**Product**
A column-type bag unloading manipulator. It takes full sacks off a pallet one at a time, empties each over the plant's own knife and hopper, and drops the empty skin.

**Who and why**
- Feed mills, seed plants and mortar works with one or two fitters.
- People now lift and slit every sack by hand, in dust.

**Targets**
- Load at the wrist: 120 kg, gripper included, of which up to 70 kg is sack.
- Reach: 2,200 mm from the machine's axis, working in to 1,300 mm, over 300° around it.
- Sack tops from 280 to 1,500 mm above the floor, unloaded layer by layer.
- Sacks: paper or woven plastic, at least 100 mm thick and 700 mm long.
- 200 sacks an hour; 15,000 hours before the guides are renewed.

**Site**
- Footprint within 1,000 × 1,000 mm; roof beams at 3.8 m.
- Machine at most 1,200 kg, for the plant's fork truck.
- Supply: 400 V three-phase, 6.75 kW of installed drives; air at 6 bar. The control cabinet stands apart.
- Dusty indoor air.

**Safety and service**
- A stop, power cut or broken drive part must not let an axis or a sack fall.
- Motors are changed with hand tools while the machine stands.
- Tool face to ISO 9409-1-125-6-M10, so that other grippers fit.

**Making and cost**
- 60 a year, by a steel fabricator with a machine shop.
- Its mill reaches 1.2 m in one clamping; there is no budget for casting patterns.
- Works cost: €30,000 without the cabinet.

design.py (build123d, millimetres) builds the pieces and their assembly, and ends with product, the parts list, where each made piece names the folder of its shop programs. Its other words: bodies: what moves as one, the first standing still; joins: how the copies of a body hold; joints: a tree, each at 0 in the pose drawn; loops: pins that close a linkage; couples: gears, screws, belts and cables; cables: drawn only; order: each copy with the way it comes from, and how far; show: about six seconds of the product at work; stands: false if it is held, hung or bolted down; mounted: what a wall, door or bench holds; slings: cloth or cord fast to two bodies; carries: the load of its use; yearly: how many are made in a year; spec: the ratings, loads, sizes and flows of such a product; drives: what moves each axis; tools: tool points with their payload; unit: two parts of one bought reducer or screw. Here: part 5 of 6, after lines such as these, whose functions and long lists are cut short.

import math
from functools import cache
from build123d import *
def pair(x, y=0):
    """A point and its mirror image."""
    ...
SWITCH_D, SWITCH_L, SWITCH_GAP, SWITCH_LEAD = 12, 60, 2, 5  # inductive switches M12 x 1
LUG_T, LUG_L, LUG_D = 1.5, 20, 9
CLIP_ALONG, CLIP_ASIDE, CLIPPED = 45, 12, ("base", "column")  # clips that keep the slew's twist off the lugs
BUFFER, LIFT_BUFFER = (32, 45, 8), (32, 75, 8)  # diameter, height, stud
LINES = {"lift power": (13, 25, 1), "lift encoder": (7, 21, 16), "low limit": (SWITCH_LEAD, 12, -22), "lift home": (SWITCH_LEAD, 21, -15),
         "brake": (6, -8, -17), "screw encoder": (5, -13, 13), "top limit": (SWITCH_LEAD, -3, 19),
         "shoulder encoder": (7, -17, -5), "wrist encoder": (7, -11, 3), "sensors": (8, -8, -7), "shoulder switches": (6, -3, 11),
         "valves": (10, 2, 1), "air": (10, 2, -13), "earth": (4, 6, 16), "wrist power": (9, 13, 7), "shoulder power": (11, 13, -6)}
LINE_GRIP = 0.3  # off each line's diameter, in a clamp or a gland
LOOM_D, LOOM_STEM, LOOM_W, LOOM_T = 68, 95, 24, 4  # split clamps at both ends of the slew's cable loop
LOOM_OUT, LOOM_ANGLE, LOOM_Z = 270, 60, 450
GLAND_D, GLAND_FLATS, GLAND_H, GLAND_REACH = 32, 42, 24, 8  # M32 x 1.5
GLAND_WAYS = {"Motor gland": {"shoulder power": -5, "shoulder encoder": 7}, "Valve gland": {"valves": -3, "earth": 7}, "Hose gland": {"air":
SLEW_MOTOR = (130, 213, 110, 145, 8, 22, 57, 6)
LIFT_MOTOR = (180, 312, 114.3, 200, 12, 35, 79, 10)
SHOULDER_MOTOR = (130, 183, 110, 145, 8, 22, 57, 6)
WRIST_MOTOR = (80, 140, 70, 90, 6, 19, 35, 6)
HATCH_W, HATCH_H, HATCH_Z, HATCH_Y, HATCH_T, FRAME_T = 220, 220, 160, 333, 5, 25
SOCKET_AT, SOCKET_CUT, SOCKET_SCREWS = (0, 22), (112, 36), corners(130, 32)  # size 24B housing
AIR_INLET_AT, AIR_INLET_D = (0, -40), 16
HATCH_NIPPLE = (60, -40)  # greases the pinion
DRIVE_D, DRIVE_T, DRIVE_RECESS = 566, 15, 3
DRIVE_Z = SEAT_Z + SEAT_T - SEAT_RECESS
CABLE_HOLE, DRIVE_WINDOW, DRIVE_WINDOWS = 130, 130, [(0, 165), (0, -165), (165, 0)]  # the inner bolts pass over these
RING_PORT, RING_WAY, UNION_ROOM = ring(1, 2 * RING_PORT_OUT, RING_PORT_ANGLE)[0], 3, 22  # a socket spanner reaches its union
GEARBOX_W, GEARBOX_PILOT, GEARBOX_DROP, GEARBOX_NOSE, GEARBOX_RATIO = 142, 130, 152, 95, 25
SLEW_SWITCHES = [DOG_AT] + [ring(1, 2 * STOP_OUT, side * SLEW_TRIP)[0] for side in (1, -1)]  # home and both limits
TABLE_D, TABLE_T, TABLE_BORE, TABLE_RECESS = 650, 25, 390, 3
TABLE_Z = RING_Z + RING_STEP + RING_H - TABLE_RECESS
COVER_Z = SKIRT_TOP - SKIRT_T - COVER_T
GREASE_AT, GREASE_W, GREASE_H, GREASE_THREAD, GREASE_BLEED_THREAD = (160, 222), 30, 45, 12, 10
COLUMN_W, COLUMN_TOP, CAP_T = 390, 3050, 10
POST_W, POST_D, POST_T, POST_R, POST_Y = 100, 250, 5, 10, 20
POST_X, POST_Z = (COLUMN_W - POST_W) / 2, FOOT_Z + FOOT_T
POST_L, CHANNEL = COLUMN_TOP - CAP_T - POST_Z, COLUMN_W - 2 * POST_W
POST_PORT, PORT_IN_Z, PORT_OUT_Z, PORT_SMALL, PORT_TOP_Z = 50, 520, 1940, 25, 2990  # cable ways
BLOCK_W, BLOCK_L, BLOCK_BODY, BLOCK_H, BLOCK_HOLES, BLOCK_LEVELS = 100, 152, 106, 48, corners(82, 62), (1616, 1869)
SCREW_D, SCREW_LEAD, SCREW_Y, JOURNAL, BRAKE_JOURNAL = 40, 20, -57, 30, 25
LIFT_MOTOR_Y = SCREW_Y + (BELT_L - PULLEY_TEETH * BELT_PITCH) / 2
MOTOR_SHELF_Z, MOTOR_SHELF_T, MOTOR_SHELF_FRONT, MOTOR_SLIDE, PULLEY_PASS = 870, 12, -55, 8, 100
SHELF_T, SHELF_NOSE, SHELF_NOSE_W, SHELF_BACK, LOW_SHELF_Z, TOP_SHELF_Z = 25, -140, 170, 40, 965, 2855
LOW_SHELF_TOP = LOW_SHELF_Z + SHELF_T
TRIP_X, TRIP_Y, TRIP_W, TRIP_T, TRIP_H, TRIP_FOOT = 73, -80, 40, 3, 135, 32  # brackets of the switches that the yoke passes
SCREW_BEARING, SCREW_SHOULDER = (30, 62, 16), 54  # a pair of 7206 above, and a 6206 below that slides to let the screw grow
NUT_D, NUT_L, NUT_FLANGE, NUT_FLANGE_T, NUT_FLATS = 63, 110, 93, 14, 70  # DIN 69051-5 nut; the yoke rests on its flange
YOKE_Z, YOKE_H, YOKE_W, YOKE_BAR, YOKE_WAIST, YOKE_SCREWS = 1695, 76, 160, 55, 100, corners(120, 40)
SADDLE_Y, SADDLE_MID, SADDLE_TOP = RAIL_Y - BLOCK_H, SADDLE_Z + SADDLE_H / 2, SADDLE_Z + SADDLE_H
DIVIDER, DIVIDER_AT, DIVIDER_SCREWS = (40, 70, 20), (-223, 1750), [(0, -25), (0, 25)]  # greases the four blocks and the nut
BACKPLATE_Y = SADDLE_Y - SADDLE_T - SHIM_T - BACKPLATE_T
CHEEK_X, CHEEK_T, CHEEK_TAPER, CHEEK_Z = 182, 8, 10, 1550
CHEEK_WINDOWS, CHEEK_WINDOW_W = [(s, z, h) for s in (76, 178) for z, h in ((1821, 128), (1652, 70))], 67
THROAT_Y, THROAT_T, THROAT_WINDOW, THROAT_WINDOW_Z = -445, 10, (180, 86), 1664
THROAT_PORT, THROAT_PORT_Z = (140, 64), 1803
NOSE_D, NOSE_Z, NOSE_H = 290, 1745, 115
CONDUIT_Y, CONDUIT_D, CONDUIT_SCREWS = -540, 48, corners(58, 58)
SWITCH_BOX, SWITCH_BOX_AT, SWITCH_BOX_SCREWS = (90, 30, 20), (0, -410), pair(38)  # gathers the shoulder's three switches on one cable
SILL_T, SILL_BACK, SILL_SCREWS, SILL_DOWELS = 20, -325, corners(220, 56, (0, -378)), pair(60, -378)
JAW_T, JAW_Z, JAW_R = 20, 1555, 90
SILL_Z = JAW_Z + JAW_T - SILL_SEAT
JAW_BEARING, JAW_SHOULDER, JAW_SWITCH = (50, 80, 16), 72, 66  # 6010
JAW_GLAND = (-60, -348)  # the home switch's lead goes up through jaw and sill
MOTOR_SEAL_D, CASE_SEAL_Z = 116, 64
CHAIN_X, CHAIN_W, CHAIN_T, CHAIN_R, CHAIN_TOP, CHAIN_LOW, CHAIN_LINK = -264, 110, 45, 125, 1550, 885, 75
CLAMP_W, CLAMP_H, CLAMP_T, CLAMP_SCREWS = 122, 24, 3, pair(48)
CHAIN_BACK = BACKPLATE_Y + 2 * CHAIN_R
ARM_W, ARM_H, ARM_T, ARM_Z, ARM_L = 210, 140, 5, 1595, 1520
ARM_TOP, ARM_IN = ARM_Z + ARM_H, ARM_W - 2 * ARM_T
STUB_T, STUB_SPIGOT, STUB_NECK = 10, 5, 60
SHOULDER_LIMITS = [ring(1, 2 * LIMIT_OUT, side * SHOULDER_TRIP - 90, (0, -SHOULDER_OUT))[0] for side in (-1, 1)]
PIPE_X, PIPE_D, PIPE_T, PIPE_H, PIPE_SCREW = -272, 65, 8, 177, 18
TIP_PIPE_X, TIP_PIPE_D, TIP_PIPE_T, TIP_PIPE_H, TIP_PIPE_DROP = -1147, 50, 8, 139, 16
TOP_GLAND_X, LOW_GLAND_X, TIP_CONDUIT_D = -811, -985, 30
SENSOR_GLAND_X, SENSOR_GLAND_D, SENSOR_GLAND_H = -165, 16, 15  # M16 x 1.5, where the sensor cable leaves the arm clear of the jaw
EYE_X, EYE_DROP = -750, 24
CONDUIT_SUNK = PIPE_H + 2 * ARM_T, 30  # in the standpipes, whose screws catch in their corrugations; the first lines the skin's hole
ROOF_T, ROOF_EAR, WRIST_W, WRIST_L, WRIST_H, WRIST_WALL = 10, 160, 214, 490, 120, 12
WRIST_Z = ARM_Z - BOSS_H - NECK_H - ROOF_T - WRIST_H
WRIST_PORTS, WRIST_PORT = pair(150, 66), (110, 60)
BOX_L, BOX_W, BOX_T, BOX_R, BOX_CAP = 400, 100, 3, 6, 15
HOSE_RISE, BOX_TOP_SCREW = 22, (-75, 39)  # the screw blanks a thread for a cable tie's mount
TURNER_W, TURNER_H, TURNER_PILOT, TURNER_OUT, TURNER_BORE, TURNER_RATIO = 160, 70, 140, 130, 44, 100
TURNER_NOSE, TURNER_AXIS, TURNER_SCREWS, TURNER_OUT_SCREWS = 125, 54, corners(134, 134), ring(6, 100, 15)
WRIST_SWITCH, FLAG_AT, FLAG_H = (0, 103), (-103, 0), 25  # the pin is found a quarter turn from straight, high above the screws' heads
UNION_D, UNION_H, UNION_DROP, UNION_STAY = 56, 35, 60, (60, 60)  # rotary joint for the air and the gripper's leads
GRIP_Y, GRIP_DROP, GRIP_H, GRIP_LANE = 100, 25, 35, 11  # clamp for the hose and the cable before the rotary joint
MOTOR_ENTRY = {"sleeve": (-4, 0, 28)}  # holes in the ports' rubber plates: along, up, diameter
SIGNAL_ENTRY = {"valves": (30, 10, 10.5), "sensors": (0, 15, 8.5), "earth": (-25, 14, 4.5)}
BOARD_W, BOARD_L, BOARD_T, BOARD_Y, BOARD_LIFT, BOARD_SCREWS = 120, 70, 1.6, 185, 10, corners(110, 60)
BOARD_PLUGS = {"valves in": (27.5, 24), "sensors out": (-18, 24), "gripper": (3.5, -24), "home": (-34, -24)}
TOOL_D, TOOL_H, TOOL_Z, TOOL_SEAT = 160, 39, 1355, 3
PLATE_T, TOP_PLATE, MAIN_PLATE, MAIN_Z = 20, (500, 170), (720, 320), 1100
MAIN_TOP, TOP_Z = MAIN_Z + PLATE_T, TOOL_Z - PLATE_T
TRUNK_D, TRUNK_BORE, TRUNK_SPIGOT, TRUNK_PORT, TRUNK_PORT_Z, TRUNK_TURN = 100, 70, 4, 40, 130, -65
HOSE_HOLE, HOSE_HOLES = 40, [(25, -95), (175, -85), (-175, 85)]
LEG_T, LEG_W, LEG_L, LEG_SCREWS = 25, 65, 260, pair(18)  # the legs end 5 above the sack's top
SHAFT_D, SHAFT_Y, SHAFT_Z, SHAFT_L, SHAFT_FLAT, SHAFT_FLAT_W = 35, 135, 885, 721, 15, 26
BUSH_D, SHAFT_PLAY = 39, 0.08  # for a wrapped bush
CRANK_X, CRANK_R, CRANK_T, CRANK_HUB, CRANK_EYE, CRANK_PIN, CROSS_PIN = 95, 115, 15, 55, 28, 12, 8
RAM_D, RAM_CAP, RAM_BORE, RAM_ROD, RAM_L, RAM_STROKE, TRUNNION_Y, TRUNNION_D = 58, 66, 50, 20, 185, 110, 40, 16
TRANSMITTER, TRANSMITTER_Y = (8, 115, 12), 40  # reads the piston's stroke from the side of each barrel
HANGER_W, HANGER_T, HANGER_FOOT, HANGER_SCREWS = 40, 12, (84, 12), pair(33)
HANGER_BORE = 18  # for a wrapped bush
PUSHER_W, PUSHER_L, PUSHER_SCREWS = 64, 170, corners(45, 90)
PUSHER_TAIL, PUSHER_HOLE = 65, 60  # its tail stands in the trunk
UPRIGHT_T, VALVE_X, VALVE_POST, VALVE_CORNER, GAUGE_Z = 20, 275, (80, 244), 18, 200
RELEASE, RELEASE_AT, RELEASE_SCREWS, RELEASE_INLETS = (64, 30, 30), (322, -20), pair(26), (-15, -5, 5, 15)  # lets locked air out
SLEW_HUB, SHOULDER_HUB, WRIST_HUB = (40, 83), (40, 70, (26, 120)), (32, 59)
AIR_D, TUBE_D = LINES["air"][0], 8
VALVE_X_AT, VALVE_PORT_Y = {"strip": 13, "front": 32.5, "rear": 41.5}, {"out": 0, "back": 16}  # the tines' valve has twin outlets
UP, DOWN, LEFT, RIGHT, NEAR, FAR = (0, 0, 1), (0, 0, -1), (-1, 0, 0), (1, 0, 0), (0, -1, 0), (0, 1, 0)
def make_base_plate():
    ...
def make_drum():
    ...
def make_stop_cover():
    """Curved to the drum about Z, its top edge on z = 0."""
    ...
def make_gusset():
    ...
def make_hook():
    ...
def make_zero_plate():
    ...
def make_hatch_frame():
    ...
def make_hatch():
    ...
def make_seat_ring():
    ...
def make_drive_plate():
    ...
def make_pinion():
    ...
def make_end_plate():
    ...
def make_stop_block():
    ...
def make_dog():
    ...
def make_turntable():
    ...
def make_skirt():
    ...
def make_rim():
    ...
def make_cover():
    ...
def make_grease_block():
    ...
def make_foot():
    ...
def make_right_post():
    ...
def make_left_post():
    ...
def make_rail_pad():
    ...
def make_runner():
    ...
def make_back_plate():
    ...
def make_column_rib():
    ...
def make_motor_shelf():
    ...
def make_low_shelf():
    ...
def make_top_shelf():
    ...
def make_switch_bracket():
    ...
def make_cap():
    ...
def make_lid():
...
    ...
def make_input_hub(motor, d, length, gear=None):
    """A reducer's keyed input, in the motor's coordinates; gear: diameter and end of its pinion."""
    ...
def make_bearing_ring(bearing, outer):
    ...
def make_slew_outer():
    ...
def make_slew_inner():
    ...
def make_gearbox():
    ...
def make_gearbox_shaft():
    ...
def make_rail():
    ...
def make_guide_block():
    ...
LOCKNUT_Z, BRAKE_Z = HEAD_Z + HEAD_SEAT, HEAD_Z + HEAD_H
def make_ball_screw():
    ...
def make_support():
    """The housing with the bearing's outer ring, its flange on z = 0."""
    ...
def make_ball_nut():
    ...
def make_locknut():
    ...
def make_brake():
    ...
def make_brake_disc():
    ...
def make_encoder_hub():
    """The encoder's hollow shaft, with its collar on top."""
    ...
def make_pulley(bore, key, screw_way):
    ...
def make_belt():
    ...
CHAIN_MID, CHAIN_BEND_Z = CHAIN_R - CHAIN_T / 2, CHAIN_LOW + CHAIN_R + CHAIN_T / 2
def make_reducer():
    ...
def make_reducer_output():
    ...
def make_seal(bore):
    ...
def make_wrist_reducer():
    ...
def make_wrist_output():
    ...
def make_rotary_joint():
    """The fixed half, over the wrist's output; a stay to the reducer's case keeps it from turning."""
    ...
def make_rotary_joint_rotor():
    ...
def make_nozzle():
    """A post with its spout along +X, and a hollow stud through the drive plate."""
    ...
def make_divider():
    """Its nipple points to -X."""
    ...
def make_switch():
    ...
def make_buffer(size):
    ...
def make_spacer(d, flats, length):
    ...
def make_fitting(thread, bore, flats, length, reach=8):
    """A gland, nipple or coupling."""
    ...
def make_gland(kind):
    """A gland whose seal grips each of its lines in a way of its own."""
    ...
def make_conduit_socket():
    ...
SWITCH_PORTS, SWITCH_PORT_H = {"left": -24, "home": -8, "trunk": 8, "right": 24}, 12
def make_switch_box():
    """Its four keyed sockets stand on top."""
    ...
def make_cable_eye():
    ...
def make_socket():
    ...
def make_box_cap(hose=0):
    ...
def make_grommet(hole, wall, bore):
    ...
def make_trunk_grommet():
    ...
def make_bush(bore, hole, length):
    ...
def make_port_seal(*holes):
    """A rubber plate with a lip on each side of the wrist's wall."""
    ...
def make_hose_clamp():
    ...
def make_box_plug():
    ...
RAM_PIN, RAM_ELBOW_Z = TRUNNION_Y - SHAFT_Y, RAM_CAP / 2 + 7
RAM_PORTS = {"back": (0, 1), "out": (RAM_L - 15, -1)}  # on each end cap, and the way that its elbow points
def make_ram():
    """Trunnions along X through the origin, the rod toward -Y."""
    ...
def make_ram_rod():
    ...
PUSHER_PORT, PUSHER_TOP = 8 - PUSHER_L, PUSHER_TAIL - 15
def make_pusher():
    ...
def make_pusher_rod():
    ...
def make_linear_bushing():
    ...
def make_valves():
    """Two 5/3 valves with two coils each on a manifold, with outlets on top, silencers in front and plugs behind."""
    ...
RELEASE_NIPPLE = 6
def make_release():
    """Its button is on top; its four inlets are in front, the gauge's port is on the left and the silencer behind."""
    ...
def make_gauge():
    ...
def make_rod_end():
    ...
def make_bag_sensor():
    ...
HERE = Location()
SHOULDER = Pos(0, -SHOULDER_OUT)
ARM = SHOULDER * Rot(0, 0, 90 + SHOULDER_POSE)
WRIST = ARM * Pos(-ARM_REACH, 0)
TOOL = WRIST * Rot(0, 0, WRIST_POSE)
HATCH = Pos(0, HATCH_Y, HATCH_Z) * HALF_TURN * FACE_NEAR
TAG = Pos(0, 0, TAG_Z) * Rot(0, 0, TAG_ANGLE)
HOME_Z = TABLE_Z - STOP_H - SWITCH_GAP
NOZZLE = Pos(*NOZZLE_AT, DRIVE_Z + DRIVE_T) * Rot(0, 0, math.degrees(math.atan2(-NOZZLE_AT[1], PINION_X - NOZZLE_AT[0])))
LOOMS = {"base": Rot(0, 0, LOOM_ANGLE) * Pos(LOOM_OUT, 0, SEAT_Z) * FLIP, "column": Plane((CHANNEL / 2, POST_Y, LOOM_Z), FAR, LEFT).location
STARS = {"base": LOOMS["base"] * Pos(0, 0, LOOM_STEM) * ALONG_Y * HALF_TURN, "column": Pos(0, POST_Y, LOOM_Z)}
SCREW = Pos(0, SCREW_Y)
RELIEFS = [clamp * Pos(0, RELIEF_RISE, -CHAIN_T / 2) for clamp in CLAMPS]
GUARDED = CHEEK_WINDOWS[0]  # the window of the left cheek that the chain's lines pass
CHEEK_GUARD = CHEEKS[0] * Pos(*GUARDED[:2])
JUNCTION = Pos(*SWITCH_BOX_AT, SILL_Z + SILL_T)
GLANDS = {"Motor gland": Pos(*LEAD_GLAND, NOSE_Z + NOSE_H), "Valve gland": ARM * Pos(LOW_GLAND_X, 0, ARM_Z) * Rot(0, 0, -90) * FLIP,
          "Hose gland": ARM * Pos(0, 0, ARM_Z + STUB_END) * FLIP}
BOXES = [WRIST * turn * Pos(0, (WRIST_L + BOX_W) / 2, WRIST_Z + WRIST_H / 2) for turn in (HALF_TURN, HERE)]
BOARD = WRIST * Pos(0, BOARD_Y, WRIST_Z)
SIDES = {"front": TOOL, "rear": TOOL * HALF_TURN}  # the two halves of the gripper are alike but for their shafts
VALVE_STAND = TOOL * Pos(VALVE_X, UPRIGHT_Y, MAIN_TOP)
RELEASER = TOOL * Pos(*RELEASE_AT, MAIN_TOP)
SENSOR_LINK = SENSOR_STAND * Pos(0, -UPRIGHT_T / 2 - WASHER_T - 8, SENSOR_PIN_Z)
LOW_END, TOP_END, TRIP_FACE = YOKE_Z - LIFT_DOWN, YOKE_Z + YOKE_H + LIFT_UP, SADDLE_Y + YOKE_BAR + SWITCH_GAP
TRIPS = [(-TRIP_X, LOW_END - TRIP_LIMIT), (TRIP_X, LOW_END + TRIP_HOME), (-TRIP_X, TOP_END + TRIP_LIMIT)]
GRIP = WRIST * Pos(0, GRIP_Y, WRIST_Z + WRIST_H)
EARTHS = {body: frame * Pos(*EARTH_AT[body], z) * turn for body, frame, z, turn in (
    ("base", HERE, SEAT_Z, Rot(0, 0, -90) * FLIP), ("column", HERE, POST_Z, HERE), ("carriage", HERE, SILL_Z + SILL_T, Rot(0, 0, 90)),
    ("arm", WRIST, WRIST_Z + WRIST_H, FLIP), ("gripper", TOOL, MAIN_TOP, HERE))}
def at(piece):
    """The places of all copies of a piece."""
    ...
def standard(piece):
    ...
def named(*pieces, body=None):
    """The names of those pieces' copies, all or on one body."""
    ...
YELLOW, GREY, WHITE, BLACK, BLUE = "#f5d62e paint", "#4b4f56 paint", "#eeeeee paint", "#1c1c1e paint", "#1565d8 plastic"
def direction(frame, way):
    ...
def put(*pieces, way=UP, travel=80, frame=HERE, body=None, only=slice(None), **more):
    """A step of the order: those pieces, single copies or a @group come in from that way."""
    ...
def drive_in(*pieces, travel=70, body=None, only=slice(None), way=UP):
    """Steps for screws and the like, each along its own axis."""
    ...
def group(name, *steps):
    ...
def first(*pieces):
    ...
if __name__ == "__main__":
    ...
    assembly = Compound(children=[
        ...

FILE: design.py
        *[p * make_base_plate() for p in at("Base plate")],  # Base plate
        *[p * make_drum() for p in at("Drum")],  # Drum
        *[p * make_gusset() for p in at("Gusset")],  # Gusset
        *[p * make_hook() for p in at("Hook")],  # Hook
        *[p * make_seat_ring() for p in at("Seat ring")],  # Seat ring
        *[p * make_hatch_frame() for p in at("Hatch frame")],  # Hatch frame
        *[p * make_hatch() for p in at("Hatch")],  # Hatch
        *standard("Hatch screw"),  # Hatch screw
        *[p * make_socket() for p in at("Base socket")],  # Base socket
        *standard("Socket screw"),  # Socket screw
        *[p * make_fitting(AIR_INLET_D, 11, 22, 36, 14) for p in at("Air inlet")],  # Air inlet
        *standard("Air inlet nut"),  # Air inlet nut
        *[p * make_zero_plate() for p in at("Zero plate")],  # Zero plate
        *standard("Zero plate screw"),  # Zero plate screw
        *standard("Long levelling screw"),  # Long levelling screw
        *standard("Levelling screw"),  # Levelling screw
        *standard("Levelling nut"),  # Levelling nut
        *[p * make_drive_plate() for p in at("Drive plate")],  # Drive plate
        *[p * make_grommet(CABLE_HOLE, DRIVE_T, 110) for p in at("Slew grommet")],  # Slew grommet
        *[p * make_gearbox() for p in at("Slew gearbox")],  # Slew gearbox
        *standard("Gearbox screw"),  # Gearbox screw
        *[p * make_nozzle() for p in at("Grease nozzle")],  # Grease nozzle
        *[p * make_servo(SLEW_MOTOR) for p in at("Slew motor")],  # Slew motor
        *standard("Slew motor screw"),  # Slew motor screw
        *[p * make_slew_outer() for p in at("Slewing ring")],  # Slewing ring
        *standard("Ring bolt"),  # Ring bolt
        *[p * make_stop_block() for p in at("Stop block")],  # Stop block
        *standard("Stop screw"),  # Stop screw
        *standard("Stop dowel"),  # Stop dowel
        *[p * make_stop_cover() for p in at("Stop cover")],  # Stop cover
        *standard("Stop cover screw"),  # Stop cover screw
        *[p * make_loom_clamp() for p in at("Loom clamp")],  # Loom clamp
        *[p * make_cable_star() for p in at("Cable star")],  # Cable star
        *[p * make_loom_cap() for p in at("Loom cap")],  # Loom cap
        *standard("Loom screw"),  # Loom screw
        *[p * make_buffer(BUFFER) for p in at("Buffer")],  # Buffer
        *[p * make_switch() for p in at("Switch")],  # Switch
        *standard("Switch nut"),  # Switch nut
        *[p * make_earth_lug() for p in at("Earth lug")],  # Earth lug
        *standard("Earth screw"),  # Earth screw
        *[p * make_earth_clip() for p in at("Earth clip")],  # Earth clip
        *standard("Clip screw"),  # Clip screw
        *[p * make_rotor(SLEW_MOTOR) for p in at("Slew rotor")],  # Slew rotor
        *[p * make_input_hub(SLEW_MOTOR, *SLEW_HUB) for p in at("Slew input")],  # Slew input
        *standard("Hub screw"),  # Hub screw
        *[p * make_gearbox_shaft() for p in at("Gearbox shaft")],  # Gearbox shaft
        *[p * make_pinion() for p in at("Pinion")],  # Pinion
        *[p * make_end_plate() for p in at("End plate")],  # End plate
        *standard("Pinion screw"),  # Pinion screw
        *[p * make_slew_inner() for p in at("Geared ring")],  # Geared ring
        *[p * make_turntable() for p in at("Turntable")],  # Turntable
        *standard("Turntable bolt"),  # Turntable bolt
        *[p * make_dog() for p in at("Dog")],  # Dog
        *standard("Dog screw"),  # Dog screw
        *[p * make_shim(16) for p in at("Foot shim")],  # Foot shim
        *[p * make_foot() for p in at("Foot")],  # Foot
        *standard("Foot bolt"),  # Foot bolt
        *standard("Foot dowel"),  # Foot dowel
        *[p * make_left_post() for p in at("Left post")],  # Left post
        *[p * make_right_post() for p in at("Right post")],  # Right post
        *[p * make_rail_pad() for p in at("Rail pad")],  # Rail pad
        *[p * make_runner() for p in at("Runner")],  # Runner
        *[p * make_grommet(POST_PORT, POST_T, 46) for p in at("Port grommet")],  # Port grommet
        *[p * make_grommet(PORT_SMALL, POST_T, 18) for p in at("Top grommet")],  # Top grommet
        *[p * make_back_plate() for p in at("Back plate")],  # Back plate
        *[p * make_column_rib() for p in at("Column rib")],  # Column rib
        *[p * make_motor_shelf() for p in at("Motor shelf")],  # Motor shelf
        *[p * make_low_shelf() for p in at("Low shelf")],  # Low shelf
        *[p * make_top_shelf() for p in at("Top shelf")],  # Top shelf
        *[p * make_cap() for p in at("Cap")],  # Cap
        *[p * make_lid() for p in at("Lid")],  # Lid
        *standard("Lid screw"),  # Lid screw
        *[p * make_door() for p in at("Door")],  # Door
        *standard("Door screw"),  # Door screw
        *[p * make_spacer(6, 10, COVER_Z - POST_Z) for p in at("Cover spacer")],  # Cover spacer
        *[p * make_cover() for p in at("Cover")],  # Cover
        *standard("Cover screw"),  # Cover screw
        *standard("Clinch nut"),  # Clinch nut
        *[p * make_grease_block() for p in at("Grease block")],  # Grease block
        *[p * make_fitting(6, 2, 10, 14) for p in at("Grease nipple")],  # Grease nipple
        *[p * make_fitting(6, 4.2, 11, 10, 10) for p in at("Grease union")],  # Grease union
        *standard("Bleed screw"),  # Bleed screw
        *[p * make_skirt() for p in at("Skirt")],  # Skirt
        *[p * make_rim() for p in at("Rim")],  # Rim
        *standard("Skirt screw"),  # Skirt screw
        *[p * make_rail() for p in at("Rail")],  # Rail
        *standard("Rail screw"),  # Rail screw
        *[p * make_servo(LIFT_MOTOR) for p in at("Lift motor")],  # Lift motor
        *standard("Lift motor bolt"),  # Lift motor bolt
        *standard("Lift motor washer"),  # Lift motor washer
        *standard("Lift motor nut"),  # Lift motor nut
        *[p * make_belt() for p in at("Belt")],  # Belt
        *[p * make_support() for p in at("Foot bearing")],  # Foot bearing
        *standard("Bearing washer"),  # Bearing washer
        *standard("Support screw"),  # Support screw
        *[p * make_shim(8) for p in at("Head shim")],  # Head shim
        *[p * make_bearing_head() for p in at("Bearing head")],  # Bearing head
        *standard("Head screw"),  # Head screw
        *[p * make_bearing_ring(SCREW_BEARING, True) for p in at("Thrust bearing")],  # Thrust bearing
        *[p * make_retainer() for p in at("Retainer")],  # Retainer
        *standard("Retainer screw"),  # Retainer screw
        *[p * make_brake() for p in at("Brake")],  # Brake
        *standard("Brake screw"),  # Brake screw
        *[p * make_buffer(LIFT_BUFFER) for p in at("Lift buffer")],  # Lift buffer
        *[p * make_switch_bracket() for p in at("Switch bracket")],  # Switch bracket
        *standard("Bracket screw"),  # Bracket screw
        *[p * make_chain_angle() for p in at("Chain angle")],  # Chain angle
        *standard("Angle screw"),  # Angle screw
        *[p * make_chain_clamp() for p in at("Chain clamp")],  # Chain clamp
        *standard("Chain screw"),  # Chain screw
        *[p * make_strain_relief() for p in at("Strain relief")],  # Strain relief
        *standard("Relief screw"),  # Relief screw
        *standard("Bellows screw"),  # Bellows screw
        *standard("Bellows top screw"),  # Bellows top screw
        *[p * make_rotor(LIFT_MOTOR) for p in at("Lift rotor")],  # Lift rotor
        *[p * make_pulley(LIFT_MOTOR[5], LIFT_MOTOR[7], FAR) for p in at("Motor pulley")],  # Motor pulley
        *standard("Pulley screw"),  # Pulley screw
        *[p * make_ball_screw() for p in at("Ball screw")],  # Ball screw
        *[p * make_key() for p in at("Screw key")],  # Screw key
        *[p * make_pulley(JOURNAL, 8, NEAR) for p in at("Screw pulley")],  # Screw pulley
        *standard("End screw"),  # End screw
        *[p * make_bearing_ring(SCREW_BEARING, False) for p in at("Foot bearing race")],  # Foot bearing race
        *[p * make_bearing_ring(SCREW_BEARING, False) for p in at("Thrust bearing race")],  # Thrust bearing race
        *[p * make_locknut() for p in at("Locknut")],  # Locknut
        *[p * make_brake_disc() for p in at("Brake disc")],  # Brake disc
        *[p * make_encoder_hub() for p in at("Encoder hub")],  # Encoder hub
        *standard("Encoder screw"),  # Encoder screw
        *[p * make_guide_block() for p in at("Guide block")],  # Guide block
        *[p * make_saddle() for p in at("Saddle")],  # Saddle
        *standard("Block screw"),  # Block screw
        *standard("Edge screw"),  # Edge screw
        *[p * make_nut_yoke() for p in at("Nut yoke")],  # Nut yoke
        *standard("Yoke screw"),  # Yoke screw
        *standard("Yoke dowel"),  # Yoke dowel
        *[p * make_ball_nut() for p in at("Ball nut")],  # Ball nut
        *standard("Nut screw"),  # Nut screw
        *[p * make_divider() for p in at("Grease divider")],  # Grease divider
        *standard("Divider screw"),  # Divider screw
        *[p * make_shim(12) for p in at("Carriage shim")],  # Carriage shim
        *[p * make_carriage_plate() for p in at("Carriage plate")],  # Carriage plate
        *standard("Carriage bolt"),  # Carriage bolt
        *standard("Carriage dowel"),  # Carriage dowel
        *[p * make_cheek() for p in at("Cheek")],  # Cheek
        *[p * make_throat() for p in at("Throat")],  # Throat
        *[p * make_buffer_pad() for p in at("Buffer pad")],  # Buffer pad
        *[p * make_carriage_top() for p in at("Carriage top")],  # Carriage top
        *[p * make_deck() for p in at("Deck")],  # Deck
        *[p * make_lower_deck() for p in at("Lower deck")],  # Lower deck
        *[p * make_edge_guard(CHEEK_WINDOW_W, GUARDED[2], CHEEK_T) for p in at("Cheek guard")],  # Cheek guard
        *[p * make_edge_guard(*THROAT_PORT, THROAT_T) for p in at("Throat guard")],  # Throat guard
        *[p * make_sill() for p in at("Sill")],  # Sill
        *[p * make_fitting(SENSOR_GLAND_D, SWITCH_LEAD - LINE_GRIP, 20, SENSOR_GLAND_H) for p in at("Switch gland")],  # Switch gland
        *[p * make_switch_box() for p in at("Switch box")],  # Switch box
        *standard("Switch box screw"),  # Switch box screw
        *[p * make_nose() for p in at("Nose")],  # Nose
        *[p * make_reducer() for p in at("Shoulder reducer")],  # Shoulder reducer
        *standard("Reducer screw"),  # Reducer screw
        *[p * make_motor_adapter() for p in at("Motor adapter")],  # Motor adapter
        *[p * make_seal(CASE_SEAL_D) for p in at("Case seal")],  # Case seal
        *[p * make_seal(SEAL_D) for p in at("Adapter seal")],  # Adapter seal
        *[p * make_seal(MOTOR_SEAL_D + 1) for p in at("Motor seal")],  # Motor seal
        *standard("Adapter screw"),  # Adapter screw
        *[p * make_fitting(6, 2, 10, 9) for p in at("Vent plug")],  # Vent plug
        *[p * make_servo(SHOULDER_MOTOR) for p in at("Shoulder motor")],  # Shoulder motor
        *standard("Shoulder motor screw"),  # Shoulder motor screw
        *[p * make_conduit_socket() for p in at("Conduit socket")],  # Conduit socket
        *standard("Conduit screw"),  # Conduit screw
        *[p * make_fitting(GLAND_D, 26, GLAND_FLATS, GLAND_H) for p in at("Gland")],  # Gland
        *[p * make_gland("Motor gland") for p in at("Motor gland")],  # Motor gland
        *[p * make_gland("Valve gland") for p in at("Valve gland")],  # Valve gland
        *[p * make_gland("Hose gland") for p in at("Hose gland")],  # Hose gland
        *[p * make_fitting(SENSOR_GLAND_D, LINES["sensors"][0] - LINE_GRIP, 20, SENSOR_GLAND_H) for p in at("Sensor gland")],  # Sensor gland
        *[p * make_cable_eye() for p in at("Cable eye")],  # Cable eye
        *[p * make_jaw() for p in at("Jaw")],  # Jaw
        *standard("Jaw bolt"),  # Jaw bolt
        *standard("Jaw dowel"),  # Jaw dowel
        *[p * make_bearing_ring(JAW_BEARING, True) for p in at("Jaw bearing")],  # Jaw bearing
        *[p * make_rotor(SHOULDER_MOTOR) for p in at("Shoulder rotor")],  # Shoulder rotor
        *[p * make_input_hub(SHOULDER_MOTOR, *SHOULDER_HUB) for p in at("Shoulder input")],  # Shoulder input
        *[p * make_reducer_output() for p in at("Shoulder output")],  # Shoulder output
        *standard("Drain plug"),  # Drain plug
        *[p * make_root_hub() for p in at("Root hub")],  # Root hub
        *standard("Root bolt"),  # Root bolt
        *[p * make_root_collar() for p in at("Root collar")],  # Root collar
        *[p * make_arm_wall() for p in at("Arm wall")],  # Arm wall
        *[p * make_top_skin() for p in at("Top skin")],  # Top skin
        *[p * make_bottom_skin() for p in at("Bottom skin")],  # Bottom skin
        *[p * make_arm_cover() for p in at("Arm cover")],  # Arm cover
        *standard("Arm cover screw"),  # Arm cover screw
        *[p * make_eye_boss() for p in at("Eye boss")],  # Eye boss
        *[p * make_arm_rib() for p in at("Arm rib")],  # Arm rib
        *[p * make_stop_rib() for p in at("Stop rib")],  # Stop rib
        *[p * make_tip_boss() for p in at("Tip boss")],  # Tip boss
        *[p * make_stub() for p in at("Stub")],  # Stub
        *standard("Stub screw"),  # Stub screw
        *[p * make_bearing_ring(JAW_BEARING, False) for p in at("Jaw bearing race")],  # Jaw bearing race
        *[p * make_standpipe() for p in at("Standpipe")],  # Standpipe
        *[p * make_pipe_collar() for p in at("Pipe collar")],  # Pipe collar
        *standard("Standpipe screw"),  # Standpipe screw
        *[p * make_tip_pipe() for p in at("Tip pipe")],  # Tip pipe
        *standard("Tip pipe screw"),  # Tip pipe screw
        *[p * make_pipe_flange() for p in at("Pipe flange")],  # Pipe flange
        *standard("Pipe flange screw"),  # Pipe flange screw
        *[p * make_neck() for p in at("Neck")],  # Neck
        *[p * make_wrist_roof() for p in at("Wrist roof")],  # Wrist roof
        *standard("Wrist bolt"),  # Wrist bolt
        *[p * make_wrist_wall() for p in at("Wrist wall")],  # Wrist wall
        *[p * make_port_seal() for p in at("Port plug")],  # Port plug
        *[p * make_port_seal(*MOTOR_ENTRY.values()) for p in at("Motor entry")],  # Motor entry
        *[p * make_port_seal(*SIGNAL_ENTRY.values()) for p in at("Signal entry")],  # Signal entry
        *[p * make_hose_clamp() for p in at("Hose clamp")],  # Hose clamp
        *standard("Clamp screw"),  # Clamp screw
        *[p * make_cleat() for p in at("Cleat")],  # Cleat
        *[p * make_wrist_box() for p in at("Wrist box")],  # Wrist box
        *standard("Box screw"),  # Box screw
        *standard("Box nut"),  # Box nut
        *standard("Box top screw"),  # Box top screw
        *[p * make_box_cap() for p in at("Box cap")],  # Box cap
        *[p * make_box_cap(AIR_D) for p in at("Hose cap")],  # Hose cap
        *[p * make_box_plug() for p in at("Box plug")],  # Box plug
        *[p * make_wrist_floor() for p in at("Wrist floor")],  # Wrist floor
        *standard("Floor screw"),  # Floor screw
        *[p * make_wrist_reducer() for p in at("Wrist reducer")],  # Wrist reducer
        *standard("Wrist reducer screw"),  # Wrist reducer screw
        *[p * make_rotary_joint() for p in at("Rotary joint")],  # Rotary joint
        *standard("Stay screw"),  # Stay screw
        *[p * make_servo(WRIST_MOTOR) for p in at("Wrist motor")],  # Wrist motor
        *standard("Wrist motor screw"),  # Wrist motor screw
        *[p * make_spacer(3, 5.5, BOARD_LIFT) for p in at("Board spacer")],  # Board spacer
        *[p * make_board() for p in at("Wrist board")],  # Wrist board
        *standard("Board screw"),  # Board screw
        *[p * make_rotor(WRIST_MOTOR) for p in at("Wrist rotor")],  # Wrist rotor
        *[p * make_input_hub(WRIST_MOTOR, *WRIST_HUB) for p in at("Wrist input")],  # Wrist input
        *[p * make_wrist_output() for p in at("Wrist output")],  # Wrist output
        *[p * make_rotary_joint_rotor() for p in at("Rotary joint rotor")],  # Rotary joint rotor
        *[p * make_tool_flange() for p in at("Tool flange")],  # Tool flange
        *standard("Flange screw"),  # Flange screw
        *standard("Tool dowel"),  # Tool dowel
        *[p * make_top_plate() for p in at("Top plate")],  # Top plate
        *standard("Home pin"),  # Home pin
        *standard("Tool screw"),  # Tool screw
        *[p * make_pillar() for p in at("Pillar")],  # Pillar
        *[p * make_pillar_foot() for p in at("Pillar foot")],  # Pillar foot
        *standard("Pillar screw"),  # Pillar screw
        *[p * make_trunk() for p in at("Trunk")],  # Trunk
        *[p * make_trunk_grommet() for p in at("Trunk grommet")],  # Trunk grommet
        *standard("Trunk pin"),  # Trunk pin
        *[p * make_main_plate() for p in at("Main plate")],  # Main plate
        *[p * make_leg() for p in at("Leg")],  # Leg
        *standard("Leg screw"),  # Leg screw
        *[p * make_bush(SHAFT_D, BUSH_D, LEG_T) for p in at("Bush")],  # Bush
        *[p * make_tie_rod() for p in at("Tie rod")],  # Tie rod
        *standard("Tie screw"),  # Tie screw
        *[p * make_side_tie() for p in at("Side tie")],  # Side tie
        *standard("Side tie screw"),  # Side tie screw
        *[p * make_hanger() for p in at("Hanger")],  # Hanger
        *[p * make_bush(TRUNNION_D, HANGER_BORE, HANGER_T) for p in at("Hanger bush")],  # Hanger bush
        *standard("Hanger screw"),  # Hanger screw
        *[p * make_pusher() for p in at("Stripper cylinder")],  # Stripper cylinder
        *standard("Cylinder screw"),  # Cylinder screw
        *[p * make_linear_bushing() for p in at("Linear bushing")],  # Linear bushing
        *standard("Bushing screw"),  # Bushing screw
        *[p * make_valve_post() for p in at("Valve post")],  # Valve post
        *[p * make_sensor_post() for p in at("Sensor post")],  # Sensor post
        *standard("Post screw"),  # Post screw
        *[p * make_valves() for p in at("Valve block")],  # Valve block
        *standard("Valve screw"),  # Valve screw
        *[p * make_gauge() for p in at("Gauge")],  # Gauge
        *[p * make_release() for p in at("Air release")],  # Air release
        *standard("Release screw"),  # Release screw
        *standard("Rod end washer"),  # Rod end washer
        *[p * make_rod_end() for p in at("Rod end")],  # Rod end
        *standard("Rod end screw"),  # Rod end screw
        *standard("Sensor rod"),  # Sensor rod
        *standard("Sensor nut"),  # Sensor nut
        *[p * make_bag_sensor() for p in at("Bag sensor")],  # Bag sensor
        *[p * make_front_shaft() for p in at("Front shaft")],  # Front shaft
        *[p * make_tine() for p in at("Tine")],  # Tine
        *standard("Tine nut"),  # Tine nut
        *[p * make_crank() for p in at("Crank")],  # Crank
        *[p * make_cross_pin() for p in at("Cross pin")],  # Cross pin
        *standard("Crank pin"),  # Crank pin
        *standard("Pin screw"),  # Pin screw
        *[p * make_shaft_washer() for p in at("Shaft washer")],  # Shaft washer
        *standard("Shaft screw"),  # Shaft screw
        *[p * make_rear_shaft() for p in at("Rear shaft")],  # Rear shaft
        *[p * make_ram() for p in at("Tine cylinder")],  # Tine cylinder
        *[p * make_ram_rod() for p in at("Tine piston")],  # Tine piston
        *[p * make_pusher_rod() for p in at("Stripper piston")],  # Stripper piston
        *[p * make_stripper() for p in at("Stripper")],  # Stripper
        *[p * make_stripper_bar() for p in at("Stripper bar")],  # Stripper bar
        *standard("Bar screw"),  # Bar screw
        *standard("Stripper screw"),  # Stripper screw
        *[p * make_guide_rod() for p in at("Guide rod")],  # Guide rod
        *standard("Guide screw"),  # Guide screw
    ])


def via(body, frame, *stations):
    """Stations of a cable on one body: x, y, z and the way it runs there."""
    return [(body, (frame * Pos(x, y, z)).position, Vector(direction(frame, way)).normalized()) for x, y, z, way in stations]


def carried(side, route):
    """The way across a bundle at each station, as it follows the route without twisting."""
    sides = []
    for (_, _, way), (_, _, last) in zip(route, route[:1] + route):
        if last.cross(way).length > 0.01:
            side = side.rotate(Axis((0, 0, 0), last.cross(way)), last.get_angle(way))
        sides.append(side)
    return sides


def lane(name, route):
    """A line's own way from the base socket: in the bundle, which twists between its two stars, or in the chain's row."""
    _, across, over = LINES[name]
    sides = carried(carried(Vector(direction(STARS["base"], RIGHT)), route[1::-1])[-1], route)
    start, end = 2, len(TO_AXIS) - 2
    twist = sides[end].get_signed_angle(Vector(RIGHT), Vector(UP))
    stations = []
    for k, ((body, point, way), side) in enumerate(zip(route, sides)):
        side = side.rotate(Axis((0, 0, 0), way), twist * min(1, max(0, (k - start) / (end - start))))
        a, b = (ROW[name], 0) if route[k] in IN_ROW else (across, over) if k else (SOCKET_SPREAD * across, over / SOCKET_SPREAD)
        stations.append((body, point + side * a + way.cross(side) * b, way))
    return stations


def cable(d, *parts, finish="black rubber"):
    stations = [station for part in parts for station in part]
    return {"d": d, "finish": finish, "through": [[body, [round(v, 1) for v in point], [round(v, 3) for v in way]] for body, point, way in stations]}


def line(name, route, *parts):
    """One of the lines that cross the slew, along a route and on from its end."""
    return cable(LINES[name][0], lane(name, route), *parts)


def plug(name, way):
    """The wire's way into a plug on the wrist board."""
    return via("arm", BOARD, (*BOARD_PLUGS[name], BOARD_LIFT + 12, way))


def through_star(body):
    return via(body, STARS[body], *[(0, 0, z, UP) for z, _ in pair(LOOM_W / 2)])


def through_relief(body, k, way):
    return via(body, Pos(RELIEFS[k].position), *[(0, 0, way[2] * z, way) for z, _ in pair(CLAMP_H / 2)])


def through_gland(body, kind, name):
    return via(body, GLANDS[kind], *[(GLAND_WAYS[kind][name], 0, z, UP) for z in (-GLAND_REACH, GLAND_H)])


def switch_port(name):
    return via("carriage", JUNCTION, (SWITCH_PORTS[name], 0, SWITCH_BOX[2] + SWITCH_PORT_H, DOWN))


LANE, SOCKET_SPREAD, ARCH_Z, PLUG_Y, PLUG_Z, ARM_MID = 12, 1.5, 2130, HATCH_Y + HATCH_T - 16, HATCH_Z + SOCKET_AT[1], ARM_Z + ARM_H / 2
LEG_FIXED, LEG_MOVING, NOSE_TOP = CHAIN_BACK - CHAIN_T / 2, BACKPLATE_Y - CHAIN_T / 2, NOSE_Z + NOSE_H
# Between its two stars the bundle lies in a slack loop of 1200 round the slew motor, which twists by 140 degrees a metre at most
TO_AXIS = via("base", HERE, (0, PLUG_Y, PLUG_Z, NEAR)) + through_star("base") + via(
    "base", HERE, (262, 40, 130, (0.1, -1, -0.2)), (170, -195, 105, (-0.8, -0.6, 0)), (-30, -215, 150, (-0.8, 0.5, 0.4)), (-40, -85, 250, (0.4, 1, 0.3)),
    (0, 10, 330, UP)) + through_star("column")
TO_POST = TO_AXIS + via("column", HERE, (-CHANNEL / 2, POST_Y, PORT_IN_Z, LEFT), (-160, POST_Y, PORT_IN_Z + 70, UP))
IN_ROW = through_relief("column", 0, DOWN) + via(
    "column", HERE, (CHAIN_X, LEG_FIXED, CHAIN_BEND_Z, DOWN), (CHAIN_X, BACKPLATE_Y + CHAIN_MID, CHAIN_BEND_Z - CHAIN_R, NEAR),
    (CHAIN_X, LEG_MOVING, CHAIN_BEND_Z, UP)) + through_relief("carriage", 1, UP) + via(
    "carriage", HERE, (CHAIN_X, -268, 1735, UP), (*(CHEEK_GUARD * Pos(0, 0, CHEEK_T)).position, RIGHT))
TO_CHAIN = TO_POST + via("column", HERE, (-130, POST_Y, PORT_OUT_Z - 60, UP), (POST_T - COLUMN_W / 2, POST_Y, PORT_OUT_Z, LEFT)) + IN_ROW
TO_THROAT = TO_CHAIN + via("carriage", HERE, (-22, THROAT_Y + THROAT_T, THROAT_PORT_Z, NEAR))

ARCH = via("carriage", HERE, (0, CONDUIT_Y, NOSE_TOP + 42, UP), (0, CONDUIT_Y, NOSE_TOP + 120, UP), (-25, CONDUIT_Y - 48, ARCH_Z, (-0.35, -0.6, 0.72))) + via(
    "arm", ARM, (PIPE_X + 48, 20, ARCH_Z, (-0.62, -0.28, -0.72)), (PIPE_X, 0, NOSE_TOP + 110, DOWN), (PIPE_X, 0, ARM_TOP + PIPE_H, DOWN))
# Every line that crosses the shoulder does so in the arched conduit
TO_ROOT = TO_THROAT + via("carriage", HERE, (0, CONDUIT_Y, NOSE_TOP, UP)) + ARCH[1:-1] + via("arm", ARM, (PIPE_X, 0, ARM_TOP + PIPE_H - CONDUIT_SUNK[0], DOWN))
TO_ARM = TO_ROOT + via("arm", ARM, (PIPE_X - 70, 0, ARM_MID - 5, LEFT), (TOP_GLAND_X + 90, 0, ARM_MID, LEFT))
TIP_ARCH = via("arm", ARM, (TOP_GLAND_X, 0, ARM_TOP + 24, UP), (-880, 0, 1925, (-1, 0, 1.3)), (-1020, 0, 1990, LEFT), (TIP_PIPE_X, 0, ARM_TOP + TIP_PIPE_H, DOWN))
WRIST_GATE = (WRIST_W - WRIST_WALL) / 2, WRIST_PORTS[1][0], WRIST_Z + WRIST_PORTS[1][1]
TIP_DROP = via("arm", ARM, (TIP_PIPE_X, 0, ARM_Z - TIP_PIPE_DROP, DOWN)) + via("arm", WRIST, (WRIST_GATE[0] + 10, -WRIST_GATE[1], WRIST_GATE[2], (-1, -0.4, 0)))
TO_WRIST = via("arm", ARM, (TOP_GLAND_X, 0, ARM_TOP, UP)) + TIP_ARCH[1:] + TIP_DROP
TO_TOP = via("column", HERE, (-150, 70, 900, UP), (-150, 70, 2500, UP), (-150, POST_Y, PORT_TOP_Z - 80, UP), (-CHANNEL / 2 - 3, POST_Y, PORT_TOP_Z, RIGHT))
VALVES = VALVE_STAND * Pos(VALVE_POST[0] / 2, 0)
BEHIND_POST = via("gripper", TOOL, (324, -104, 1165, LEFT), (285, -125, 1150, LEFT))
TRUNK = TOOL * Rot(0, 0, TRUNK_TURN)
TO_VALVES = via("gripper", TRUNK, (0, 0, WRIST_Z + TURNER_H - UNION_DROP, DOWN), (0, 0, TOP_Z - 20, DOWN),
                (TRUNK_D / 2, 0, MAIN_TOP + TRUNK_PORT_Z, (1, 0, -0.3))) + via(
    "gripper", TOOL, (130, -100, 1205, RIGHT), (250, -68, 1238, RIGHT), (305, -68, 1238, RIGHT))
SWITCH_TAIL, PAST_SHELF = TRIP_FACE + SWITCH_L, SHELF_BACK + 25
GREASE_Y = SADDLE_Y + 10


def beside(route, step):
    """The same way, a step aside."""
    return [(body, point + step, way) for body, point, way in route]


def air_tube(valve, port, k, *parts):
    """From a valve's outlet, behind its post as the k-th of the tubes, and on to a cylinder."""
    return cable(TUBE_D, via("gripper", VALVES, (VALVE_X_AT[valve], VALVE_PORT_Y[port], 150, UP)),
                 via("gripper", TOOL, (290, -120 + 9 * (k % 2), 1308 + 10 * (k // 2), LEFT)), *parts, finish=BLUE)


def through_plate(hole, k):
    x, y = HOSE_HOLES[hole]
    return via("gripper", TOOL, (x, y - 5 + 10 * (k % 2), MAIN_Z + 10, DOWN))


def ram_port(side, port):
    y, way = RAM_PORTS[port]
    return via(f"{side} barrel", SIDES[side] * Pos(-CRANK_X, -TRUNNION_Y, RAM_Z), (0, y + 16 * way, RAM_ELBOW_Z, (0, -way, 0)))


def transmitter(side):
    return via(f"{side} barrel", SIDES[side] * Pos(-CRANK_X, -TRUNNION_Y, RAM_Z), (1 - RAM_D / 2 - TRANSMITTER[0], 100, 0, RIGHT))


def entry(name):
    """The way through the rear port's rubber plate."""
    along, up, _ = SIGNAL_ENTRY[name]
    return via("arm", WRIST, *[(WRIST_GATE[0] + step, WRIST_GATE[1] + along, WRIST_GATE[2] + up, LEFT) for step in (4, -4)])


def gripped(side):
    """The way through the clamp under the wrist's roof, and on into the rotary joint."""
    return via("arm", GRIP, *[(side * GRIP_LANE, y, -GRIP_DROP, NEAR) for y in (13, -13, UNION_D / 2 - GRIP_Y)])


def grease_line(*parts):
    return cable(4, *parts, finish="white plastic")


def outlet(k):
    """From the grease divider, behind the saddle."""
    return via("carriage", HERE, (DIVIDER_AT[0] + DIVIDER[0] / 2, GREASE_Y, DIVIDER_AT[1] + 10 * (k - 2), RIGHT))


def over_yoke(k):
    """The k-th outlet's line, between the left blocks and up over the yoke."""
    return outlet(k) + via("carriage", HERE, (-POST_X, GREASE_Y, DIVIDER_AT[1] + 10 * (k - 2), RIGHT), (-YOKE_W / 2 - 5, GREASE_Y, YOKE_Z + YOKE_H + 5 * k, RIGHT))


def block_end(side, k):
    """Into the end of a block that looks toward the other block on its rail."""
    way = (DOWN, UP)[k]
    return via("carriage", HERE, (side * POST_X, GREASE_Y, BLOCK_LEVELS[k] - way[2] * BLOCK_L / 2, way))


def earth_wire(start, end, *parts):
    """From the lug of one link, or from the socket, to the lug of the next."""
    def lead(body, side, way):
        steps = (LUG_L, CLIP_ALONG - 6, CLIP_ALONG + 6) if body in CLIPPED else (LUG_L,)
        return via(body, EARTHS[body], *[(x, side, LUG_D / 2, way) for x in steps]) if body else []

    return cable(4, lead(start, 2, RIGHT), *parts, lead(end, -2, LEFT)[::-1], finish="#9bb82a plastic")


def sensor_lead(*parts):
    return cable(4, via("gripper", VALVES, (25, 30, 45, FAR)), *parts)


CABLES = [
    # slew motor, its encoder, the home switch and both limits
    cable(11, via("base", HERE, (-49, PLUG_Y, PLUG_Z - 10, NEAR), (30, 96, DRIVE_Z - GEARBOX_DROP, NEAR))),
    cable(7, via("base", HERE, (-38, PLUG_Y, PLUG_Z - LANE, NEAR), (20, 200, 140, (1, -1, 0)), (125, 58, DRIVE_Z - GEARBOX_DROP, NEAR))),
    *[cable(SWITCH_LEAD, via("base", HERE, (x, PLUG_Y, PLUG_Z + LANE, NEAR), *on_the_way, (*switch, HOME_Z - SWITCH_L, UP)))
      for switch, x, on_the_way in zip(SLEW_SWITCHES, (-38, -44, -50), (
          [(60, 180, 245, (1, -1, 0)), (260, 35, 232, (1, -1, 0))], [(-195, 185, 215, (-1, -1, 0))], [(-205, 195, 205, (-1, -1, 0)), (-280, -10, 215, NEAR)]))],
    # lift motor, its encoder, the two low switches, the screw's brake, its encoder and the top switch
    line("lift power", TO_AXIS, via("column", HERE, (25, -66, 590, UP), (25, -66, MOTOR_SHELF_Z - 176, UP))),
    line("lift encoder", TO_AXIS, via("column", HERE, (20, LIFT_MOTOR_Y, MOTOR_SHELF_Z - LIFT_MOTOR[1], UP))),
    *[line(name, TO_AXIS, via("column", HERE, (x, -75, 560, UP), (x, -75, MOTOR_SHELF_Z + MOTOR_SHELF_T, UP), (x, 0, 935, FAR),
                              (x, PAST_SHELF, LOW_SHELF_TOP, UP), (x, 0, z, NEAR), (x, SWITCH_TAIL, z, NEAR)))
      for name, (x, z) in zip(("low limit", "lift home"), TRIPS)],
    line("brake", TO_POST, beside(TO_TOP, (0, -4, 0)), via("column", SCREW, (-53, 53, BRAKE_Z + 35, (1, -1, 0)))),
    line("screw encoder", TO_POST, beside(TO_TOP, (-4, 2, 4)),
         via("column", SCREW, (-55, 60, BRAKE_Z + 64, (1, -1, 0.4)), (-21, 21, BRAKE_Z + 66, (1, -1, 0)))),
    line("top limit", TO_POST, beside(TO_TOP, (4, 3, -4)),
         via("column", HERE, (-55, PAST_SHELF, 2930, DOWN), (-TRIP_X, PAST_SHELF, TOP_SHELF_Z, DOWN), *[(-TRIP_X, y, TRIPS[2][1], NEAR) for y in (0, SWITCH_TAIL)])),
    # shoulder motor, its encoder, the switch box and its three switches
    line("shoulder power", TO_THROAT, via("carriage", HERE, (-66, -532, 1803, (-0.4, -1, 0))), through_gland("carriage", "Motor gland", "shoulder power"),
         via("carriage", SHOULDER, (-80, 60, 1975, NEAR), (-80, -40, 1975, NEAR), (-38, -82, 1975, RIGHT))),
    line("shoulder encoder", TO_THROAT, through_gland("carriage", "Motor gland", "shoulder encoder"), via("carriage", SHOULDER, (0, 58, 2070, NEAR))),
    line("shoulder switches", TO_CHAIN, via("carriage", HERE, (-15, -350, 1730, (0.3, -0.6, -1))), switch_port("trunk")),
    cable(SWITCH_LEAD, via("carriage", HERE, (*JAW_SWITCH_AT, ARM_Z - STUB_T - SWITCH_GAP - SWITCH_L, DOWN), (-8, -645, 1490, FAR), (-55, -392, 1500, FAR),
                           *[(*JAW_GLAND, z, UP) for z in (JAW_Z - SENSOR_GLAND_H, JAW_Z + GLAND_REACH, SILL_Z + SILL_T + 25)], (-34, -379, 1668, (1, -1.2, 0))),
          switch_port("home")),
    *[cable(SWITCH_LEAD, via("carriage", HERE, (x, y, ARM_TOP + SWITCH_GAP + SWITCH_L, UP), (0.8 * x, y + 35, 1822, (-x / 200, 1, 0)),
                             (0.6 * x, THROAT_Y + THROAT_T, THROAT_PORT_Z, FAR), (0.5 * x, -400, 1760, DOWN)), switch_port(port))
      for port, (x, y) in zip(("left", "right"), SHOULDER_LIMITS)],
    # the two conduits, and the sleeve down to the wrist
    *[cable(d, arch, beside(arch[-1:], (0, 0, -sunk)), finish="black plastic") for d, arch, sunk in zip((CONDUIT_D, TIP_CONDUIT_D), (ARCH, TIP_ARCH), CONDUIT_SUNK)],
    cable(24, TIP_DROP, finish="black plastic"),
    # wrist motor and its encoder
    line("wrist power", TO_ARM, beside(TO_WRIST, (0, -4, 0)), via("arm", WRIST, (59, -180, WRIST_Z + TURNER_AXIS, LEFT))),
    line("wrist encoder", TO_ARM, beside(TO_WRIST, (0, 5, 0)),
         via("arm", WRIST, (78, -215, WRIST_Z + TURNER_AXIS, NEAR), (36, -240, WRIST_Z + TURNER_AXIS, LEFT))),
    # valve cable and sensor cable to the wrist board, and from there the home switch and the gripper's cable
    line("valves", TO_ARM, via("arm", ARM, (LOW_GLAND_X + 60, 3, ARM_MID, LEFT)), through_gland("arm", "Valve gland", "valves"),
         via("arm", ARM, (LOW_GLAND_X - 44, 10, 1526, (-1, 0.3, 0))), entry("valves"), plug("valves in", DOWN)),
    line("sensors", TO_ROOT, via("arm", ARM, (-215, 0, 1665, (1, 0, -0.3)), *[(SENSOR_GLAND_X, 0, ARM_Z + z, DOWN) for z in (GLAND_REACH, -SENSOR_GLAND_H)],
                                 (SENSOR_GLAND_X - 32, 0, 1548, LEFT), (-330, 0, 1565, LEFT), (EYE_X, 0, ARM_Z - EYE_DROP, LEFT), (-1080, 55, 1571, LEFT)),
         entry("sensors"), plug("sensors out", DOWN)),
    cable(SWITCH_LEAD, via("arm", WRIST, (*WRIST_SWITCH, TOOL_Z + FLAG_H + SWITCH_GAP + SWITCH_L, UP), (-16, 132, WRIST_Z + 62, (-1, 2, 0))), plug("home", DOWN)),
    cable(8, plug("gripper", UP), gripped(1)),
    cable(8, beside(TO_VALVES[:3], (6, 0, 0)), beside(TO_VALVES[3:], (0, 0, -14)), via("gripper", VALVES, (38, 30, 104, NEAR))),
    # air: out of the arm on the shoulder's axis, along its underside, through the rear box and the rotary joint
    cable(AIR_D, via("base", HERE, (0, HATCH_Y + HATCH_T - 14, HATCH_Z + AIR_INLET_AT[1], NEAR)), lane("air", TO_ROOT)[1:],
          via("arm", ARM, (-212, 10, 1665, RIGHT), (-55, 0, 1650, RIGHT), (0, 0, ARM_Z, DOWN)), through_gland("arm", "Hose gland", "air"),
          via("arm", ARM, (-42, 4, 1494, (-1, 0.1, 0))),
          via("arm", BOXES[1], (BOX_L / 2 + 130, -20, HOSE_RISE, (-1, 0.35, 0)), (BOX_L / 2 + 30, 0, HOSE_RISE, LEFT), (60, 0, HOSE_RISE, LEFT),
              (-5, -BOX_W / 2 - 10, 35, NEAR)), gripped(-1)),
    cable(AIR_D, beside(TO_VALVES[:3], (-6, 0, 0)), TO_VALVES[3:], via("gripper", VALVES, (38, 30, 118, NEAR))),
    air_tube("strip", "out", 0, via("gripper", TOOL, (110, -120, 1275, (-1, 0, -0.5))),
             via("gripper", TRUNK, (TRUNK_D / 2, 0, MAIN_TOP + TRUNK_PORT_Z - 12, LEFT), (0, 0, MAIN_Z + PUSHER_TAIL + 12, DOWN))),
    air_tube("strip", "back", 1, via("gripper", TOOL, (105, -115, 1285, (-1, 0, -0.6))), through_plate(0, 0),
             via("gripper", TOOL, (0, -PUSHER_W / 2 - 12, MAIN_Z + PUSHER_PORT, FAR))),
    *[air_tube("rear", port, k, via("gripper", TOOL, (190, -125, 1315, LEFT), (65 + 15 * k, -112, 1205, DOWN)), through_plate(1, k), ram_port("rear", port))
      for k, port in enumerate(("out", "back"), 2)],
    *[air_tube("front", port, k, via("gripper", TOOL, (175, -20, 1280, (-0.3, 1, -0.4)), (60, 50 + 10 * k, 1210, LEFT)), through_plate(2, k), ram_port("front", port))
      for k, port in enumerate(("back", "out"), 4)],
    # the four locked lines to the air release, and from there the gauge
    *[cable(4, via("gripper", VALVES, (25 + x, 30, 28, FAR)), via("gripper", RELEASER, (x, -RELEASE[1] / 2 - RELEASE_NIPPLE, RELEASE[2] / 2, FAR)), finish=BLUE)
      for x in RELEASE_INLETS],
    cable(4, via("gripper", RELEASER, (-RELEASE[0] / 2 - RELEASE_NIPPLE, 0, RELEASE[2] / 2, LEFT)), via("gripper", TOOL, (262, -20, 1160, UP), (266, -50, 1280, (0, -1, 2))),
          via("gripper", VALVE_STAND, (0, UPRIGHT_T / 2 + 8, GAUGE_Z, NEAR)), finish=BLUE),
    # bag sensor, pressure switch, the stripper's reed switches and the tine cylinders' transmitters
    sensor_lead(BEHIND_POST, via("gripper", TOOL, (200, -130, MAIN_TOP + 4, LEFT), (-200, -130, MAIN_TOP + 4, LEFT), (-228, -185, MAIN_TOP - 10, DOWN)),
                via("gripper", SENSOR_LINK, (26, 0, -185, LEFT))),
    sensor_lead(via("gripper", VALVE_STAND, (80, 50, 85, UP), (96, 40, 170, UP), (60, -18, GAUGE_Z, LEFT), (20, -18, GAUGE_Z, LEFT))),
    sensor_lead(BEHIND_POST, via("gripper", TOOL, (HOSE_HOLES[1][0] + 10, HOSE_HOLES[1][1], MAIN_Z + 10, DOWN)), transmitter("rear")),
    sensor_lead(BEHIND_POST, via("gripper", TOOL, (200, -120, MAIN_TOP + 4, LEFT), (HOSE_HOLES[0][0] + 11, HOSE_HOLES[0][1], MAIN_Z + 10, DOWN), (20, -PUSHER_W / 2, 1010, FAR))),
    sensor_lead(via("gripper", TOOL, (348, -20, MAIN_TOP + 50, FAR), (100, 120, MAIN_TOP + 4, LEFT), (HOSE_HOLES[2][0] - 10, HOSE_HOLES[2][1], MAIN_Z + 10, DOWN)),
                transmitter("front")),
    # protective earth, from the socket to a stud on each link
    earth_wire(None, "base", via("base", HERE, (-50, PLUG_Y, PLUG_Z + 3, NEAR), (-53, 200, 240, UP))),
    earth_wire("base", "column", via("base", HERE, (20, 225, 235, (1, 0.4, -0.5))), lane("earth", TO_AXIS)[1:],
               via("column", HERE, (6, 58, 485, FAR), (10, 112, 431, FAR))),
    earth_wire("column", "carriage", via("column", HERE, (5, 112, 440, NEAR), (-45, 62, 500, (-1, -1, 1))), lane("earth", TO_CHAIN)[len(TO_AXIS):],
               via("carriage", HERE, (-40, -270, 1700, DOWN))),
    earth_wire("carriage", "arm", via("carriage", HERE, (20, -320, 1680, UP)), lane("earth", TO_ARM)[len(TO_CHAIN):],
               through_gland("arm", "Valve gland", "earth"), via("arm", ARM, (-1110, 12, 1545, LEFT)), entry("earth")),
    earth_wire("arm", None, via("arm", WRIST, (62, 125, 1518, NEAR), (50, 25, 1505, (-1, -1.5, 0)), (UNION_D / 2, 0, 1505, LEFT))),
    earth_wire(None, "gripper", beside(TO_VALVES[:2], (0, 10, 0)), beside(TO_VALVES[2:3], (0, 0, 11)),
               via("gripper", TOOL, (85, -95, 1215, (1, 0, -1)), (130, -87, 1152, DOWN))),
    # grease: to the slewing ring's raceway, to the pinion, and from the divider to the four blocks and the ball nut
    grease_line(via("column", HERE, (*GREASE_AT, COVER_Z - 10, DOWN), *[(x, y, POST_Z + 2, (-1, -0.7, 0)) for x, y in ((148, 214), (123, 197))],
                    (*RING_PORT, TABLE_Z + TABLE_RECESS + 10, DOWN))),
    grease_line(via("base", HATCH, (*HATCH_NIPPLE, -3, DOWN)), via("base", HERE, (-120, 170, 190, (-0.3, -1, 1))), via("base", NOZZLE, (0, 0, -DRIVE_T - 5, UP))),
    grease_line(outlet(0), block_end(-1, 0)),
    grease_line(over_yoke(1), via("carriage", HERE, (0, SCREW_Y - NUT_D / 2, YOKE_Z + YOKE_H + 5, FAR))),
    *[grease_line(over_yoke(k), via("carriage", HERE, (YOKE_W / 2 - 5, GREASE_Y, YOKE_Z + YOKE_H + 5 * k, RIGHT), dip), block_end(1, k - 2))
      for k, dip in ((2, (105, GREASE_Y, 1750, (1, 0, -2))), (3, (128, GREASE_Y, 1774, RIGHT)))],
    grease_line(outlet(4), block_end(-1, 1)),
]

EARTHING = ("Earth lug", "Earth screw", "Earth clip", "Clip screw")
ORDER = [
    first("Base plate"), put("Drum", travel=40), put("Seat ring"), *[put(g, travel=40) for g in named("Gusset")], put("Hook"),
    *drive_in("Hatch frame"),
    *drive_in("Levelling nut", "Long levelling screw", "Levelling screw", travel=160),
    put("Zero plate", way=RIGHT, frame=TAG), *drive_in("Zero plate screw"),
    group("stop", first("Stop block"), *drive_in("Buffer", body="base", travel=15), put("Stop dowel", body="base", way=DOWN)),
    *drive_in("Switch", "Switch nut", body="base"), put("@stop"), *drive_in("Stop screw"),
    *[group(f"{body} loom", first(*named("Loom clamp", body=body)), put("Cable star", body=body, frame=frame), *drive_in("Loom cap", "Loom screw", body=body))
      for body, frame in LOOMS.items()],
    put("@base loom", path=[[0, 0, -20], direction(LOOMS["base"], (-LOOM_OUT, 0, 0)), [0, 0, 400]]), *drive_in(*EARTHING, body="base"),
    group("slew motor", first("Slew motor", "Slew rotor"), *drive_in("Slew input"), *drive_in("Hub screw", body="slew rotor", travel=20)),
    group("slew drive", first("Drive plate"), put("Slew grommet", travel=25), put("Slew gearbox", "Gearbox shaft", way=DOWN),
          *drive_in("Gearbox screw", travel=35),
          put("@slew motor", way=RIGHT, travel=100), *drive_in("Slew motor screw", travel=35),
          *drive_in("Grease nozzle", travel=30), *drive_in("Pinion", "End plate", "Pinion screw", body="pinion")),
    put("@slew drive", travel=300),
    group("turntable", first("Turntable"), put("Stop dowel", body="column", way=DOWN), put("Dog", way=DOWN), *drive_in("Dog screw"),
          put("Slewing ring", "Geared ring", way=DOWN), *drive_in("Turntable bolt"), put("Grease union-2")),
    put("@turntable"), *drive_in("Ring bolt", "Foot dowel", "Foot shim"), put("Stop cover", way=LEFT), *drive_in("Stop cover screw"),
    group("column", first("Left post"), *[put(p, way=RIGHT, travel=40) for p in ("Back plate", "Column rib", "Motor shelf", "Low shelf", "Top shelf", "Right post")],
          *[put(pad, way=NEAR) for pad in named("Rail pad", "Runner")], put("Foot", way=DOWN), put("Cap")),
    put("@column"), put("@column loom", path=[[-12, 0, 0], [0, -400, 0]]),
    *drive_in("Foot bolt", "Cover spacer"), *drive_in(*EARTHING, body="column"),
    group("cover", first("Cover"), put("Grease block"), put("Grease union-1", way=DOWN), *drive_in("Grease nipple", "Bleed screw", "Clinch nut", body="column")),
    put("@cover", travel=2700), *drive_in("Cover screw"),
    group("skirt", first("Skirt"), put("Rim")), put("@skirt", travel=2750), *drive_in("Skirt screw"),
    *drive_in("Port grommet", "Top grommet", way=DOWN, travel=15),
    *drive_in("Rail", "Rail screw"),
    put("Guide block-3", "Guide block-4", path=[[0, 0, -1050], [0, -100, 0]]), put("Guide block-1", "Guide block-2", path=[[0, 0, -800], [0, -100, 0]]),
    *drive_in("Lift buffer", travel=20),
    put("Foot bearing", "Foot bearing race", path=[[0, 0, 100], [0, -200, 0]]), *drive_in("Bearing washer", only=slice(4), travel=20),
    *drive_in("Support screw", travel=35), put("Ball screw", "Ball nut", travel=2200),
